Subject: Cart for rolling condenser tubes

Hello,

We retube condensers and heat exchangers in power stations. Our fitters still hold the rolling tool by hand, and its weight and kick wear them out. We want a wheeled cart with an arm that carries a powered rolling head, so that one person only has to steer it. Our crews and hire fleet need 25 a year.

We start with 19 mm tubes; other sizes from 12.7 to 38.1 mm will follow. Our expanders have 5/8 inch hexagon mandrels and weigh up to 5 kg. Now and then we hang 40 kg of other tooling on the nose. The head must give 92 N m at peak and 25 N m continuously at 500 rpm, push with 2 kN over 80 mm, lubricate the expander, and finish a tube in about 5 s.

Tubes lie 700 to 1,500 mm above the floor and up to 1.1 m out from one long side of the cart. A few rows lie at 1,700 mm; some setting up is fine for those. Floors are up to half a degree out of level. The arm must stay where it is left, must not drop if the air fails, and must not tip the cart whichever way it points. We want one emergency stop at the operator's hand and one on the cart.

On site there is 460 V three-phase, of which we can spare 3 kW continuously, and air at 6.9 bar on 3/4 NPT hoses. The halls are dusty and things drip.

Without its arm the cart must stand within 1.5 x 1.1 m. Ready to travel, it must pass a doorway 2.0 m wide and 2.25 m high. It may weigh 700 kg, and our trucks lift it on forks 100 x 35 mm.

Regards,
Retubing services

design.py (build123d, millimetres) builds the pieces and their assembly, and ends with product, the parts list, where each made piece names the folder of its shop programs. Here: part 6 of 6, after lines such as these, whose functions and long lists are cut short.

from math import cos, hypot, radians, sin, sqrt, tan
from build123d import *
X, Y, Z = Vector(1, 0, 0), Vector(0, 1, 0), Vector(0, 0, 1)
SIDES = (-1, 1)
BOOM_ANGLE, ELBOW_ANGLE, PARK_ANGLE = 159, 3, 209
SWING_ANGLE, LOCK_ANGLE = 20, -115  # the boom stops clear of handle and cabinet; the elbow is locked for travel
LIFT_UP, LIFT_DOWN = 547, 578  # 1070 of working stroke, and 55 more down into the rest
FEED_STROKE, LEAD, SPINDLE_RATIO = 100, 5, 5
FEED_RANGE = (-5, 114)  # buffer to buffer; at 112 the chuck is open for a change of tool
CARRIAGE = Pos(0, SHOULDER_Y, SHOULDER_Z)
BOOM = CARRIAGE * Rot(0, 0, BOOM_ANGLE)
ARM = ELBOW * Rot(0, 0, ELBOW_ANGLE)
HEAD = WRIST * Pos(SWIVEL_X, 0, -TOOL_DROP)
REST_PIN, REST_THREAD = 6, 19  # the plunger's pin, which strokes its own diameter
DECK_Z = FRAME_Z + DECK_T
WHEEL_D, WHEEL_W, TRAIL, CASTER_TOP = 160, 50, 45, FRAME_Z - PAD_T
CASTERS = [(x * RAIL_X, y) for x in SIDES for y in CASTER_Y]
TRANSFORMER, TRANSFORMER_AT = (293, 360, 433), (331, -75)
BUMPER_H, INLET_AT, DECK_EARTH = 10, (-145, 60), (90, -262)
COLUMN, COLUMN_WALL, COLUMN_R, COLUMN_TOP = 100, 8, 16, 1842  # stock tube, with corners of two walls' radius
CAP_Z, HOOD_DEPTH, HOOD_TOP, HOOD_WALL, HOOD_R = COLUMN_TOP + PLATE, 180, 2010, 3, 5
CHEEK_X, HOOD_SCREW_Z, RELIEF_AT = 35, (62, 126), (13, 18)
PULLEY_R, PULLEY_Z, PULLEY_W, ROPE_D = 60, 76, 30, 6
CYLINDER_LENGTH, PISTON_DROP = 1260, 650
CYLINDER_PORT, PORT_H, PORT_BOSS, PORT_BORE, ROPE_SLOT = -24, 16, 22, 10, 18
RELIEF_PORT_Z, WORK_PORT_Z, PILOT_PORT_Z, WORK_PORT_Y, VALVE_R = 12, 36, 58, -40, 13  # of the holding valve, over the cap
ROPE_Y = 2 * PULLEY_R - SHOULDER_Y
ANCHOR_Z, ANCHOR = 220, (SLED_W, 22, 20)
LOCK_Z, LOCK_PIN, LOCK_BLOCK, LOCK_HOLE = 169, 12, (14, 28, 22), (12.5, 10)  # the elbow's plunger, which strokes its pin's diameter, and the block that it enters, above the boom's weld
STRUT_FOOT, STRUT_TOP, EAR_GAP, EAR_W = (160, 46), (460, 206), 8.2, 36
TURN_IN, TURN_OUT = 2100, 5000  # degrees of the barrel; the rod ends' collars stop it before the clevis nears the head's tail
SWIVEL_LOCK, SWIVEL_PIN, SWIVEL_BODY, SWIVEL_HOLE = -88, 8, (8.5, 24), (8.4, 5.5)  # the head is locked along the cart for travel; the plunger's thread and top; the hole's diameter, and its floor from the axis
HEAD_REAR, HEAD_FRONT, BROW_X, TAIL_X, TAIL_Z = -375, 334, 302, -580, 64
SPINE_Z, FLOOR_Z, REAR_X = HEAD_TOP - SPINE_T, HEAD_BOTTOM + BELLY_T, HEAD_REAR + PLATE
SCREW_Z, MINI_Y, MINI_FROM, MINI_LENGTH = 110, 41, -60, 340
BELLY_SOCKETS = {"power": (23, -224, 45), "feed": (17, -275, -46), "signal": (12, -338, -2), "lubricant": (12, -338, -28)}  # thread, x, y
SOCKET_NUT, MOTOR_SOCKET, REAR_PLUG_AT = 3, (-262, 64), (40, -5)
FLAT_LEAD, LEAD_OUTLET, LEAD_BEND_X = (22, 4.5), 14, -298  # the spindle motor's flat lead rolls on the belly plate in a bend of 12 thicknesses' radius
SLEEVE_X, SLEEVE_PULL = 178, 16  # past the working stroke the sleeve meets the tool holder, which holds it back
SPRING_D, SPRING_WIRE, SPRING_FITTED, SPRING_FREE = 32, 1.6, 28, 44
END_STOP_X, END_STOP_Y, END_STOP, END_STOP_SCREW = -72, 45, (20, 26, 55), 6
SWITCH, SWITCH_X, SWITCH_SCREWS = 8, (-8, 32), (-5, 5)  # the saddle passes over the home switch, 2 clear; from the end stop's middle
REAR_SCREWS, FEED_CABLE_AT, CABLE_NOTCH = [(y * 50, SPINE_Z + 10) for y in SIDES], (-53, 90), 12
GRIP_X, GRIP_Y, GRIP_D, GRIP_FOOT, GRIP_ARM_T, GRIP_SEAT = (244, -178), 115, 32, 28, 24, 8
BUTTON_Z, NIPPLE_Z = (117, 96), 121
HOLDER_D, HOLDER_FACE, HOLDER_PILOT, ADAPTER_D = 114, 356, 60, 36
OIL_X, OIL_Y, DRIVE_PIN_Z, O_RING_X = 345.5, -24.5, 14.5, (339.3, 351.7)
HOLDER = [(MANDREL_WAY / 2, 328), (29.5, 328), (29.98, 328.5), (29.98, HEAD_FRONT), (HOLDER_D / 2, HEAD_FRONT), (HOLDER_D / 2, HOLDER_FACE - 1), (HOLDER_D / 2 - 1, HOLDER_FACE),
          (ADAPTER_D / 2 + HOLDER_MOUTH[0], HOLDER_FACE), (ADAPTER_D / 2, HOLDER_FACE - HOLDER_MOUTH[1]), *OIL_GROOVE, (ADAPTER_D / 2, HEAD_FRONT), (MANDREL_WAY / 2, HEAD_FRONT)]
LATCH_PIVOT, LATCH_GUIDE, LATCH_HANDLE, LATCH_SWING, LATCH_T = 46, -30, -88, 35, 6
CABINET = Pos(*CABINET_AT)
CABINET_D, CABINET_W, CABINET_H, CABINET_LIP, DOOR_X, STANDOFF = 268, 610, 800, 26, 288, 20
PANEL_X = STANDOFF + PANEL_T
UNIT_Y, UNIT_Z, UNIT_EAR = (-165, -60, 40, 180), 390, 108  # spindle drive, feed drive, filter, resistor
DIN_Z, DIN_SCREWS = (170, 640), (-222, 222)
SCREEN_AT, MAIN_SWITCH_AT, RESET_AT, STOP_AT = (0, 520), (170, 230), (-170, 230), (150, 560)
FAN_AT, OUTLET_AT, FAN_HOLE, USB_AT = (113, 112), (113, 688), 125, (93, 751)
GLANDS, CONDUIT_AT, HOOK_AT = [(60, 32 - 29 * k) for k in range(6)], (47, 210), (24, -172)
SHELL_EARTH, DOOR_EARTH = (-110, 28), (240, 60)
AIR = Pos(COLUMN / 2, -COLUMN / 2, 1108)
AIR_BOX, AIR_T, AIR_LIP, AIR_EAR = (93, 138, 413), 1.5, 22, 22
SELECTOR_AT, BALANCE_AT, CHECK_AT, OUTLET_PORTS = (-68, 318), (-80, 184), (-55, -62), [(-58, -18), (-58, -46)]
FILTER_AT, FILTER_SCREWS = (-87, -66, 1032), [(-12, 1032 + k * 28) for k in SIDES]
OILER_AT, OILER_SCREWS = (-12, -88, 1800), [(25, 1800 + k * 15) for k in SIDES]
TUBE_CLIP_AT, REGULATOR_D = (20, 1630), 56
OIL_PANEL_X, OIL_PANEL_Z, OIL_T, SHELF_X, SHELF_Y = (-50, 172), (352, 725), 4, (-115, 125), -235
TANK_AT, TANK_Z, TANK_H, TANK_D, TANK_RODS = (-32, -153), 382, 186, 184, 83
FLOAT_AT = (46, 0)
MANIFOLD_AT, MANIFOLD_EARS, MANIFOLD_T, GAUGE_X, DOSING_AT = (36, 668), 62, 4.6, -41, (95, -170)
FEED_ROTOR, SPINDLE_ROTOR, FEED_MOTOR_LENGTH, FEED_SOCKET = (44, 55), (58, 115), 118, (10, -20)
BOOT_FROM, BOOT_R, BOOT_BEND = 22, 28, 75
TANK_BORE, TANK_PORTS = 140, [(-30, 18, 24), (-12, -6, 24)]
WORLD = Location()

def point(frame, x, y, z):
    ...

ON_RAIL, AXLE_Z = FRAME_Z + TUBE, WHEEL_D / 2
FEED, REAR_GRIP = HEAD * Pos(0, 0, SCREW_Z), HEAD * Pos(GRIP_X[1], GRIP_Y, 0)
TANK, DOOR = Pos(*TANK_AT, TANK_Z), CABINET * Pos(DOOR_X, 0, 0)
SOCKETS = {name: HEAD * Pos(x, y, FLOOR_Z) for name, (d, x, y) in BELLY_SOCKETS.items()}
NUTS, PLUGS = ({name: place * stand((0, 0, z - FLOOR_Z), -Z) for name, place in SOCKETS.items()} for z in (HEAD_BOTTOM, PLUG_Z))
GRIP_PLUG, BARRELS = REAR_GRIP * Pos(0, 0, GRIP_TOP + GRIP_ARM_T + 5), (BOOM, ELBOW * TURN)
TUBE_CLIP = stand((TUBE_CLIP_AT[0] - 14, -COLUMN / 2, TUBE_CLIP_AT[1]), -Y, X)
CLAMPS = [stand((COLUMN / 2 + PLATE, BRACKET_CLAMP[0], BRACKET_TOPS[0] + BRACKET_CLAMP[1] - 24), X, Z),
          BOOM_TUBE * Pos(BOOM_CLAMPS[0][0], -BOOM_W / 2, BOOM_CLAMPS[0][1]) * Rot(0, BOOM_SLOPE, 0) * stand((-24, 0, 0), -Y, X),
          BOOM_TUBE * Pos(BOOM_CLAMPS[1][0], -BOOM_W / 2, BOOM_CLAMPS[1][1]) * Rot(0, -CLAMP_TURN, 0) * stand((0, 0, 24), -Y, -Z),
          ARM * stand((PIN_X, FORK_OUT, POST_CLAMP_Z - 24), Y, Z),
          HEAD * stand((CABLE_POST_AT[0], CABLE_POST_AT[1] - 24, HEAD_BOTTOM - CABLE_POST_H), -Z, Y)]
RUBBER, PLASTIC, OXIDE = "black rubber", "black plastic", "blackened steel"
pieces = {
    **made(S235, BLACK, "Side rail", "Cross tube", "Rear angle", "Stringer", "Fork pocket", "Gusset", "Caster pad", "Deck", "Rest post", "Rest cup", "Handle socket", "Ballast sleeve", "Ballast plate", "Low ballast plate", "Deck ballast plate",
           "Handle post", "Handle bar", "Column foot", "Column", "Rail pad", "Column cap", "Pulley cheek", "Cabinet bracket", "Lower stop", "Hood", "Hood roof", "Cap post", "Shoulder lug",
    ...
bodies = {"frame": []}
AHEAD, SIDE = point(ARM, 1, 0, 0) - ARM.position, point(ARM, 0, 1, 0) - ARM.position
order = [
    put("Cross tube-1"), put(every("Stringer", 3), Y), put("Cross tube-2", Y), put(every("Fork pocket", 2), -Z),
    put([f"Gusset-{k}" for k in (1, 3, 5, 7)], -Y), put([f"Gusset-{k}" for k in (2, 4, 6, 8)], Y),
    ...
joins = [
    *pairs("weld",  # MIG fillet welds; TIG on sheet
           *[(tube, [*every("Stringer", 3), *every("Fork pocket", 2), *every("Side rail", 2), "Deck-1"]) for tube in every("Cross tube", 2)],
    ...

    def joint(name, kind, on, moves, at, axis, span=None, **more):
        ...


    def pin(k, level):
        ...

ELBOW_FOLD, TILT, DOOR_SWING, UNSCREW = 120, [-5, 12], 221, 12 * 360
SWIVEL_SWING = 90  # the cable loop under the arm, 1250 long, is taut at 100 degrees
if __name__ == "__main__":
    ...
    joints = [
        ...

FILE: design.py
        *[joint(f"wheel {k + 2}", "hinge", f"fork {k}", f"wheel {k + 2}", (CASTERS[k + 1][0], CASTERS[k + 1][1] + TRAIL, AXLE_Z), X) for k in (1, 2)],
    ]

    def way_points(body, frame, *spots):
        """(body, place, heading); a spot without a heading follows its neighbours."""
        return [(body, point(frame, *spot[:3]), point(frame, *spot[3]) - frame.position if len(spot) > 3 else None) for spot in spots]

    def headed(points):
        legs = [(b[1] - a[1]).normalized() for a, b in zip(points, points[1:])]
        return [(body, at, (way or before + after).normalized()) for (body, at, way), before, after in zip(points, legs[:1] + legs, legs + legs[-1:])]

    def cable(d, finish, *parts):
        return {"d": d, "finish": finish, "through": [[body, [round(v, 1) for v in at], [round(v, 3) for v in way]] for body, at, way in headed([p for part in parts for p in part])]}

    def clamped(body, k, sign):
        return way_points(body, CLAMPS[k], (0, 0, 15, Y * sign))

    BUNDLE = headed([*way_points("frame", WORLD, (92, -90, 975)), *clamped("frame", 0, -1), *way_points("frame", WORLD, (112, 110, 965), (128, 200, 850), (85, 232, 765), (0, 240, 742), (-75, 245, 748)),
                     *way_points("boom", BOOM, (140, -40, -220), (160, -40, -130), (130, -40, -30)), *clamped("boom", 1, 1), *way_points("boom", BOOM, (190, -42, 185), (295, -41, 237)), *clamped("boom", 2, 1),
                     *way_points("boom", BOOM, (380, -12, 408)), *way_points("post", ARM, (-35, 6, 226), (6, 35, 290)), *clamped("post", 3, 1),
                     *way_points("post", ARM, (146, 55, 272), (160, 56, 192), (140, 54, 83), (124, 48, -49), (138, 45, -135), (185, 32, -254), (267, 28, -350), (370, 24, -376)),
                     *way_points("head", HEAD, (-612, 20, -259), (-525, 18, -203), (-440, 18, -152)), *clamped("head", 4, 1)])

    def in_bundle(u, v):
        """One cable's place in the bundle, carried along without twist."""
        across, out = X, []
        for body, at, way in BUNDLE:
            across = (across - way * across.dot(way)).normalized()
            out.append((body, at + across * u + way.cross(across) * v, way))
        return out

    def from_cabinet(k, low, *inside):
        x, y = GLANDS[k]
        return way_points("frame", CABINET, *inside, (x, y, 30, -Z), (x, y, -40, -Z), (x - 12, (y + 125) / 2, low))

    def to_plug(name, length):
        return way_points("head", PLUGS[name], (0, 0, length, -Z))

    def from_socket(name, height):
        return way_points("head", SOCKETS[name], (0, 0, height, Z))

    def in_cabinet(d, finish, *spots):
        return cable(d, finish, way_points("frame", CABINET, *spots))

    def to_door(d, finish, fixed, swung):
        """Runs up beside the hinges, so that the door's swing only twists it."""
        return cable(d, finish, way_points("frame", CABINET, *fixed), way_points("door", CABINET, *swung))

    def in_air_box(d, *spots):
        return cable(d, PLASTIC, way_points("frame", AIR, *spots))

    UNIT_FOOT, UNIT_HEAD, ROPE_Z = UNIT_Z - UNIT_EAR + 10, UNIT_Z + UNIT_EAR - 10, CAP_Z + PULLEY_Z
    LEAD_X, LEAD_Y, LEAD_Z = *BELLY_SOCKETS["power"][1:], FLOOR_Z + 3
    LEAD_R = (MOTOR_SOCKET[1] - LEAD_Z) / 2
    EARTH, STRIP_FOOT, RELAY_FOOT, BOOT = "#7fb52a plastic", DIN_Z[0] - 30, DIN_Z[1] - 50, radians(BOOT_BEND)
    # Rails: 460 V three-phase, 8 A, at the transformer's inlet and fuses. 208 V, 16 A, from the transformer by the grey conduit to main switch, breaker (20 A),
    # two contactors in series and the line filter to both drives. 24 V, 5 A, from the power supply (breaker 2 A) to PLC, screen, safety relay, fan, valve and switches.
    # Spindle motor and encoder: spindle drive, one hybrid cable, 4 x 2.5 mm2 (36 A peak), to the M23 socket; in the head a flat high-flex lead, 22 x 4.5, rolls with the feed, plugged and clamped at both ends.
    # Feed motor and encoder: feed drive, one hybrid cable, 4 x 1 mm2 (15 A peak), to the M17 socket. Neither motor has a brake. Braking resistor: spindle drive.
    # Home switch, start and abort buttons, tank level switch: PLC inputs. Dosing valve: PLC output. Fan: power supply.
    # Both emergency stops: two channels, each through one contact of either stop, on the safety relay, which drops the contactors and the drives' torque, and leaves PLC and screen on.
    # It arms again only by the reset button in the door, through both contactors' mirror contacts, and reports to the PLC.
    # Earth: from the inlet to the deck, and by the conduit to the terminal strip, cabinet and door; to the head in the motor cables.
    # Air, 6.2 bar: inlet valve, filter regulator, check valve, shut-off valve, balance regulator (2.8 to 4.3 bar), oiler, hose burst valve, holding valve, cylinder.
    # The regulator's pilot stage takes dry air ahead of the oiler. Its stop at 4.5 bar, backed by the relief valve, keeps the arm from lifting what would tip the cart.
    # The holding valve's pilot comes from the shut-off valve: if that or the supply fails, the air stays shut in the cylinder, and only the relief valve lets it out.
    # If the work line comes off, its wide passages let 500 l/min or more out, and the hose burst valve shuts at 400; lowering by hand takes 300 at most.
    # Ahead of the check valve the air branches to the lubricant regulator and tank. Lubricant: tank, dip tube, dosing valve, tool holder, cage adapter, along the mandrel to the rolls.
    cables = [
        cable(ROPE_D, "light grey plastic", way_points("piston", WORLD, (0, 0, COLUMN_TOP - PISTON_DROP + 20, Z)),  # the coated balance rope
              way_points("frame", WORLD, (0, 0, ROPE_Z, Z), (0, PULLEY_R, ROPE_Z + PULLEY_R, Y), (0, 2 * PULLEY_R, ROPE_Z, -Z), (0, 2 * PULLEY_R, COLUMN_TOP + 8, -Z)),
              way_points("carriage", CARRIAGE, (0, ROPE_Y, ANCHOR_Z + ANCHOR[2] + 40, -Z))),
        cable(13, RUBBER, from_cabinet(5, -140, (170, -185, UNIT_FOOT, -Z), (150, -150, 130)), in_bundle(0, 6.4), way_points("head", PLUGS["power"], (-56, 0, 72, X))),
        cable(FLAT_LEAD[1], "orange plastic", way_points("head", HEAD, (LEAD_X - LEAD_OUTLET, LEAD_Y, LEAD_Z, -X), (LEAD_BEND_X, LEAD_Y, LEAD_Z, -X), (LEAD_BEND_X - LEAD_R, LEAD_Y, LEAD_Z + LEAD_R, Z)),
              way_points("saddle", HEAD, *[(x, LEAD_Y, MOTOR_SOCKET[1], X) for x in (LEAD_BEND_X, MOTOR_SOCKET[0] - 2 * LEAD_OUTLET)])),
        cable(9, RUBBER, from_cabinet(3, -150, (160, -60, UNIT_FOOT, -Z), (135, -58, 130)), in_bundle(-6.9, -3.5), way_points("head", HEAD, (-318, -8, -134)), to_plug("feed", 32)),
        cable(9, "orange plastic", way_points("head", SOCKETS["feed"], (-LEAD_OUTLET, 0, 8, -X)),
              way_points("head", HEAD, (-324, -50, -5, Z), (-328, -53, 56, Z), (REAR_X + 3, *FEED_CABLE_AT, -X), (-520, -50, 90, -X), (-561, -20, 90, Y), (HEAD_REAR - FEED_MOTOR_LENGTH - 32, FEED_SOCKET[0], SCREW_Z + FEED_SOCKET[1], X))),
        cable(5, RUBBER, from_cabinet(2, -112, (45, -110, DIN_Z[0] - 30, -Z)), in_bundle(2, -2.8), to_plug("signal", 34)),
        cable(4, RUBBER, from_socket("signal", 12), way_points("head", HEAD, (-336, -10, 30), (-300, -42, 72, X), (END_STOP_X + SWITCH_X[0], -END_STOP_Y, SPINE_Z - END_STOP[2] - SWITCH / 2, X))),
        cable(6, "grey plastic", from_cabinet(1, -160, (45, -75, DIN_Z[0] - 30, -Z)), in_bundle(1, -8.5), way_points("head", HEAD, (-318, 72, -88), (-298, 92, 0), (-273, 108, 106), (-240, GRIP_Y, 189)),
              way_points("head", GRIP_PLUG, (BOOT_R * (cos(BOOT) - 1), 0, BOOT_FROM + BOOT_R * sin(BOOT), Vector(sin(BOOT), 0, -cos(BOOT))))),
        # Of the grip's eight cores, two go to each button and four to the two contacts of the emergency stop.
        *[cable(2, "blue plastic", way_points("head", GRIP_PLUG, (-3, y, -13, -Z)), way_points("head", REAR_GRIP, (x, y, z + 7, -Z), (-7, y, z, -X))) for x, z in zip((-1, 1), BUTTON_Z) for y in (-2.5, 2.5)],
        *[cable(2, "red plastic", way_points("head", GRIP_PLUG, (2 + z / 2, y, -13, -Z)), way_points("head", REAR_GRIP, (8, y, NIPPLE_Z + z, X))) for y in (-2, 2) for z in (-2, 2)],
        cable(5, PLASTIC, way_points("frame", WORLD, (DOSING_AT[0] + 16, DOSING_AT[1], 370, X), (128, -178, 400, Z), (112, -178, 660), (122, -215, 830), (112, -190, 930)), in_bundle(8, -3), to_plug("lubricant", 34)),
        cable(5, PLASTIC, from_socket("lubricant", 12), way_points("head", HEAD, (-334, -34, 20), (-296, -54, 60, X), (230, -54, 60, X), (266, -34, 26), (HOLDER[0][1] - 16, OIL_Y, 0, X))),
        cable(5, RUBBER, way_points("frame", CABINET, (45, -145, DIN_Z[0] - 30, -Z), (*GLANDS[4], 30, -Z), (*GLANDS[4], -40, -Z)),
              way_points("frame", WORLD, (132, -250, 880), (120, -196, 720), (108, -186, 520), (92, -128, 410)), way_points("frame", TANK, (100, 28, -14), (66, 22, -18), (*FLOAT_AT, -6, Z))),
        cable(5, RUBBER, way_points("frame", CABINET, (45, -45, DIN_Z[0] - 30, -Z), (*GLANDS[0], 30, -Z), (*GLANDS[0], -40, -Z)),
              way_points("frame", WORLD, (124, -228, 850), (112, -186, 720), (100, -176, 520), (*DOSING_AT, OIL_PANEL_Z[0] + OIL_T + 60, -Z))),
        cable(22, "#9aa0a2 plastic", way_points("frame", CABINET, (*CONDUIT_AT, 6, -Z), (*CONDUIT_AT, -60, -Z)),
              way_points("frame", WORLD, (126, -30, 860), (127, -62, 778), (135, -138, 732), (146, -215, 686), (152, -246, 622), (152, -230, 529), (152, -180, 423),
                         (TRANSFORMER_AT[0] - TRANSFORMER[0] / 2 - 33, TRANSFORMER_AT[1] - 85, DECK_Z + BUMPER_H + 105, -Z))),
        to_door(11, "grey plastic", [(*CONDUIT_AT, 6, Z), (90, 235, 62), (190, 262, 50), (238, 262, 110, Z)], [(236, 255, 330, Z), (205, 212, 372), (188, 175, 290), (DOOR_X - 55, *MAIN_SWITCH_AT, X)]),
        to_door(8, RUBBER, [(60, 160, DIN_Z[0] + 42.5, Z), (105, 200, 262), (150, 235, 170, -Z), (188, 255, 112), (226, 272, 165, Z)], [(240, 272, 340, Z), (243, 222, 392, -Y), (DOOR_X - 45, MAIN_SWITCH_AT[0], MAIN_SWITCH_AT[1] + 11, -Z)]),
        cable(4, EARTH, way_points("frame", WORLD, (TRANSFORMER_AT[0] - TRANSFORMER[0] / 2 + 2, -215, 260, -X), (135, -245, 228), (DECK_EARTH[0] + 5.5, DECK_EARTH[1], DECK_Z + 2, -X))),
        in_cabinet(4, EARTH, (*CONDUIT_AT, 6, Z), (85, 120, 62), (90, -20, 80), (34, -58, STRIP_FOOT, Z)),
        in_cabinet(4, EARTH, (45, -135, STRIP_FOOT, -Z), (32, -118, 70), (STANDOFF + 1, SHELL_EARTH[0], SHELL_EARTH[1] + 5.5, -Z)),
        to_door(4, EARTH, [(34, -36, STRIP_FOOT, -Z), (130, 90, 45), (215, 240, 40), (250, 268, 110, Z), (250, 268, 200, Z)], [(262, 248, 215), (DOOR_X - STANDOFF - 1, DOOR_EARTH[0], DOOR_EARTH[1] + 5.5, -Z)]),
        in_cabinet(8, RUBBER, (60, 140, DIN_Z[0] - 42.5, -Z), (60, 107, 92), (60, 75, DIN_Z[0] - 40, Z)),
        in_cabinet(8, RUBBER, (60, 80, DIN_Z[0] + 40, Z), (60, 52, 240), (60, 24, DIN_Z[0] + 40, -Z)),
        in_cabinet(8, RUBBER, (75, 10, DIN_Z[0] - 40, -Z), (115, 12, 98), (150, 22, 170), (85, UNIT_Y[2], UNIT_FOOT, Z)),
        *[in_cabinet(8, RUBBER, (60 + 20 * k, UNIT_Y[2], UNIT_HEAD, Z), (110 + 15 * k, (UNIT_Y[2] + y) / 2, UNIT_HEAD + 45 + 20 * k), (150 + 10 * k, y, UNIT_HEAD, -Z)) for k, y in enumerate(UNIT_Y[1::-1])],
        in_cabinet(6, RUBBER, (40, UNIT_Y[3] - 15, UNIT_HEAD, Z), (175, 60, 560), (190, -100, 560), (195, UNIT_Y[0] - 20, UNIT_HEAD, -Z)),
        in_cabinet(6, RUBBER, (60, 190, DIN_Z[0] + 42.5, Z), (70, 228, 330), (70, 225, 480), (70, 15, DIN_Z[1] - 62.5, Z)),
        in_cabinet(5, "blue plastic", (70, -15, DIN_Z[1] + 62.5, Z), (65, -45, 728), (60, -75, DIN_Z[1] + 50, -Z)),
        in_cabinet(5, "blue plastic", (70, 15, DIN_Z[1] + 62.5, Z), (70, 43, 728), (70, 70, DIN_Z[1] + 50, -Z)),
        in_cabinet(5, "yellow plastic", (STOP_AT[0], CABINET_W / 2 - 45, STOP_AT[1], -Y), (90, 70, DIN_Z[1] - 50, Z)),
        in_cabinet(5, "yellow plastic", (45, -45, DIN_Z[0] + 30, Z), (45, -10, 275), (45, -10, 510), (68, 63, RELAY_FOOT, Z)),
        in_cabinet(5, "yellow plastic", (50, 70, RELAY_FOOT, -Z), (45, 105, 480), (45, 105, 290), (45, 90, DIN_Z[0] + 40, -Z)),
        in_cabinet(4, "yellow plastic", (40, 62, DIN_Z[0] + 40, Z), (40, 47, DIN_Z[0] + 60), (40, 32, DIN_Z[0] + 40, -Z)),
        in_cabinet(4, "yellow plastic", (62, 66, RELAY_FOOT, -Z), (56, 116, 480), (56, 116, 290), (54, 60, DIN_Z[0] + 40, -Z)),  # the contactors' mirror contacts
        in_cabinet(4, "blue plastic", (90, 70, DIN_Z[1] + 50, Z), (95, -10, 742), (70, -100, DIN_Z[1] + 50, -Z)),
        to_door(4, "yellow plastic", [(PANEL_X + 115, 70, DIN_Z[1], X), (190, 150, 690), (226, 236, 720), (236, 256, 670, -Z)], [(236, 250, 440, -Z), (226, 120, 390), (205, -120, 280), (DOOR_X - 45, *RESET_AT, X)]),
        *[in_cabinet(4, "yellow plastic", (100 + 8 * k, 74, RELAY_FOOT, -Z), (125 + 5 * k, y + 50, 548), (130, y - 15, UNIT_HEAD, -Z)) for k, y in enumerate(UNIT_Y[:2])],
        in_cabinet(7, "blue plastic", (50, -195, DIN_Z[1] - 50, -Z), (50, -232, 480), (50, -232, 290), (45, -180, DIN_Z[0] + 30, -Z)),
        *[in_cabinet(5, "#7a4aa8 plastic", (70, y - 30, DIN_Z[1] - 50, -Z), (110, y + 15, UNIT_HEAD, -Z)) for y in UNIT_Y[:2]],
        to_door(6, "#7a4aa8 plastic", [(PANEL_X + 85, -90, DIN_Z[1], X), (185, 60, 725), (232, 240, 745), (244, 268, 690, -Z)], [(244, 262, 490, -Z), (232, 190, 455), (215, 110, 500), (DOOR_X - 42, 70, SCREEN_AT[1], X)]),
        in_cabinet(5, RUBBER, (USB_AT[0], 24 - CABINET_W / 2, USB_AT[1], Y), (60, -170, DIN_Z[1] + 50, -Z)),
        in_cabinet(4, RUBBER, (FAN_AT[0] - 58, 55 - CABINET_W / 2, FAN_AT[1] - 55, Y), (45, -170, DIN_Z[0] - 30, Z)),
        cable(19, RUBBER, way_points("frame", WORLD, (*INLET_AT, DECK_Z + 96, Z), (-125, 58, 462), (-96, 42, 664), (-82, 10, 867), (FILTER_AT[0], FILTER_AT[1] + 64, FILTER_AT[2] - 22, Z))),
        cable(8, PLASTIC, way_points("frame", WORLD, (FILTER_AT[0] + 22, *FILTER_AT[1:], X), (-33, *FILTER_AT[1:], X)), way_points("frame", AIR, (CHECK_AT[0], CHECK_AT[1] + 18, -75, -Y))),
        cable(10, PLASTIC, way_points("frame", AIR, (*OUTLET_PORTS[0], AIR_BOX[2] + 4, Z)), way_points("frame", WORLD, (-44, -78, 1620), (OILER_AT[0] - 65, OILER_AT[1], OILER_AT[2] - 22, Z))),
        cable(6, PLASTIC, way_points("frame", AIR, (*OUTLET_PORTS[1], AIR_BOX[2] + 4, Z)),
              way_points("frame", TUBE_CLIP, (0, -8, 5.2, Y), (0, 8, 5.2, Y)),
              way_points("frame", WORLD, (18, -120, 1690), (22, -158, 1770), (12, -146, 1875), (0, -66, CAP_Z + PILOT_PORT_Z, Y), (0, CYLINDER_PORT - VALVE_R, CAP_Z + PILOT_PORT_Z, Y))),
        cable(10, PLASTIC, way_points("frame", WORLD, (OILER_AT[0] + 28, *OILER_AT[1:], X), (42, -118, 1815), (32, -128, 1868), (0, WORK_PORT_Y - 34, CAP_Z + WORK_PORT_Z, Y))),
        cable(6, "copper", way_points("frame", WORLD, (-9.2, CYLINDER_PORT + 9.2, CAP_Z + RELIEF_PORT_Z, Y - X), (-22, RELIEF_AT[0] - 6, CAP_Z + RELIEF_AT[1], Y))),
        in_air_box(8, (*CHECK_AT, 8, Z), (-70, -35, 130), (-78, -38, 220), (-80, SELECTOR_AT[0], SELECTOR_AT[1] - 19, Z)),
        in_air_box(8, (-58, SELECTOR_AT[0], SELECTOR_AT[1] - 19, -Z), (-58, BALANCE_AT[0], BALANCE_AT[1] + REGULATOR_D / 2, -Z)),
        in_air_box(10, (-30, BALANCE_AT[0], BALANCE_AT[1] + REGULATOR_D / 2, Z), (-28, -40, 305), (*OUTLET_PORTS[0], AIR_BOX[2] - 10, Z)),
        in_air_box(6, (*OUTLET_PORTS[1], AIR_BOX[2] - 10, -Z), (-58, SELECTOR_AT[0], SELECTOR_AT[1] + 19, -Z)),
        cable(6, PLASTIC, way_points("frame", AIR, (*CHECK_AT, -88, -Z)), way_points("frame", WORLD, (22, -72, 850), (40, -74, MANIFOLD_AT[1] + 20, -Z))),
        cable(8, "#3a3a3c plastic", way_points("frame", WORLD, (MANIFOLD_AT[0] - 56, -78, MANIFOLD_AT[1], -X),  # the coiled feed tube of the tank
              *[(-100 - 122 * cos(a) * (1 + 0.012 * k), -218 + 82 * cos(a) * (1 + 0.012 * k) - 1.3 * k, 578 + 122 * sin(a)) for k in range(14) for a in [radians(60 - 45 * k)]]),
              way_points("frame", TANK, (-12, -6, TANK_H + 76, -Z))),
        cable(6, "grey plastic", way_points("frame", TANK, (*TANK_PORTS[0][:2], TANK_H + 12, -Z), (*TANK_PORTS[0][:2], 23, -Z))),  # dip tube
        cable(6, "grey plastic", way_points("frame", TANK, (*TANK_PORTS[0][:2], TANK_H + 76, Z)),
              way_points("frame", WORLD, (-88, -92, 678), (-110, -9, 624), (-110, 22, 565), (-112, 10, 491), (-125, -52, 437), (-150, -160, 405), (-110, -252, 390), (10, -268, 378), (DOSING_AT[0], DOSING_AT[1] - 22, 370, Y))),
    ]

    product = {
        "name": "Assisted tube rolling arm cart (air-balanced arm with servo rolling head)",
        "yearly": 25,
        "pieces": pieces,
        "bodies": bodies,
        "joins": joins,
        "joints": joints,
        "loops": [*[{"between": [name, "upper bar"], "at": list(pin(k, 1)), "axis": list(SIDE)} for k, name in enumerate(("inner straps", "outer straps", "wrist"), 1)],
                  {"between": ["upper rod end", "lower bar"], "at": list(point(ARM, STRUT_TOP[0], 0, STRUT_TOP[1])), "axis": list(SIDE)}],
        "stops": [{"joint": name, "at": at, "between": between} for name, at, between in (
            ("carriage", -LIFT_DOWN, ["Carriage plate-1", "Carriage buffer-1"]), ("carriage", LIFT_UP, ["Carriage plate-1", "Carriage buffer-2"]),
            ("shoulder", SWING_ANGLE - BOOM_ANGLE, ["Boom-1", "Swing stop-1"]), ("shoulder", PARK_ANGLE - BOOM_ANGLE, ["Boom-1", "Park stop-1"]),
            ("elbow", -ELBOW_FOLD - ELBOW_ANGLE, ["Boom-1", "Post side-1"]), ("elbow", ELBOW_FOLD - ELBOW_ANGLE, ["Boom-1", "Post side-2"]),
            *[("swivel", side * SWIVEL_SWING, ["Swivel stop pin-1", f"Swivel stop-{k}"]) for k, side in zip((2, 1), SIDES)],
            ("door", 0, ["Cabinet door-1", "Weld stud-5"]), ("door", DOOR_SWING, ["Door hinge socket half-1", "Cabinet shell-1"]),
            ("feed", FEED_RANGE[0], ["Saddle-1", "Feed buffer-1"]), ("feed", FEED_RANGE[1], ["Saddle-1", "Feed buffer-3"]), ("turnbuckle", -TURN_OUT, ["Turnbuckle barrel-1", "Left-hand rod end-1"]),
            ("chuck sleeve", -SLEEVE_PULL, ["Chuck sleeve-1", "Spindle-1"]), ("chuck sleeve", 0, ["Chuck sleeve-1", "Chuck ring-1"]),
            *[(f"{name.lower()} lock", at, [f"{name} plunger pin-1", f"{name} plunger-1"]) for name, stroke in (("Elbow", LOCK_PIN), ("Rest", REST_PIN), ("Swivel", SWIVEL_PIN)) for at in (0, stroke)],
            *[("latch", at, ["Latch-1", "Latch shoulder screw-2"]) for at in (-LATCH_SWING, 0)])],
        "couples": [
            {"follows": "feed screw", "drive": "feed", "ratio": -360 / LEAD, "between": ["Ball screw-1", "Ball nut-1"], "unit": True},
            {"follows": "spindle rotor", "drive": "spindle", "ratio": SPINDLE_RATIO, "between": ["Reducer input-1", "Reducer output-1"], "unit": True},
            {"follows": "piston", "drive": "carriage", "ratio": -1, "cable": True},
            {"follows": "strut top", "drive": "turnbuckle", "ratio": -1, "between": ["Right-hand rod end-1", "Turnbuckle barrel-1"]},  # both eyes stay in their clevises while the barrel turns
        ],
        "followers": [{"joint": "chuck sleeve", "between": ["Chuck sleeve-1", "Tool holder-1"], "toward": 1}, {"joint": "detent", "between": ["Latch plunger ball-1", "Latch-1"], "toward": 1}],
        "springs": [{"copy": "Chuck spring-1", "from": ["spindle", list(point(HEAD, SLEEVE_X - SLEEVE_PULL, 0, 0))], "to": ["sleeve", list(point(HEAD, SLEEVE_X - SLEEVE_PULL + SPRING_FITTED, 0, 0))]}],
        "drives": [
            {"joint": "carriage", "by": ["Balance cylinder-1", "Balance piston-1"], "rated": 1390, "peak": 1390, "speed": 300},  # at the regulator's stop. No controller moves it: air carries the weight and the hand steers
            {"joint": "feed", "by": ["Feed motor stator-1", "Feed motor rotor-1"], "rated": 2700, "peak": 8000, "speed": 100},
            {"joint": "spindle", "by": ["Spindle motor stator-1", "Spindle motor rotor-1"], "rated": 31, "peak": 92, "speed": 3600},
        ],
        "tools": [{"on": "Tool holder-1", "at": list(point(HEAD, HOLDER_FACE, 0, 0)), "payload_kg": 46}],
        "cables": cables,
        "order": order,
        "show": [
            {"move": {"carriage": 350, "shoulder": -70, "elbow": 55, "swivel": -57}, "seconds": 1.6},
            {"move": {"feed": FEED_STROKE, "spindle": 1440, "cage": 480}, "seconds": 1.2, "steady": True},
            {"move": {"feed": 0, "spindle": 2160, "cage": 720}, "seconds": 0.7, "steady": True},
            {"move": {"carriage": -350, "shoulder": -110, "elbow": 90, "swivel": -52, "turnbuckle": -3600}, "seconds": 1.4},
            {"move": {"feed": FEED_STROKE, "spindle": 3600, "cage": 1200}, "seconds": 1.0, "steady": True},
            {"move": {"carriage": 0, "shoulder": 0, "elbow": 0, "swivel": 0, "turnbuckle": 0, "feed": 0}, "seconds": 1.4},
        ],
        "spec": {"grams": 575800, "size": [None, None, HOOD_TOP], "volts": 460, "watts": 3000, "loads": [{"joint": "spindle", "newton_metres": 92}],
                 "flows": [{"of": "oil", "bar": 6, "in": list(point(HEAD, OIL_X - 6, OIL_Y, 0)), "out": list(point(HEAD, OIL_X, -8, 0)), "bore": 2}]},
    }
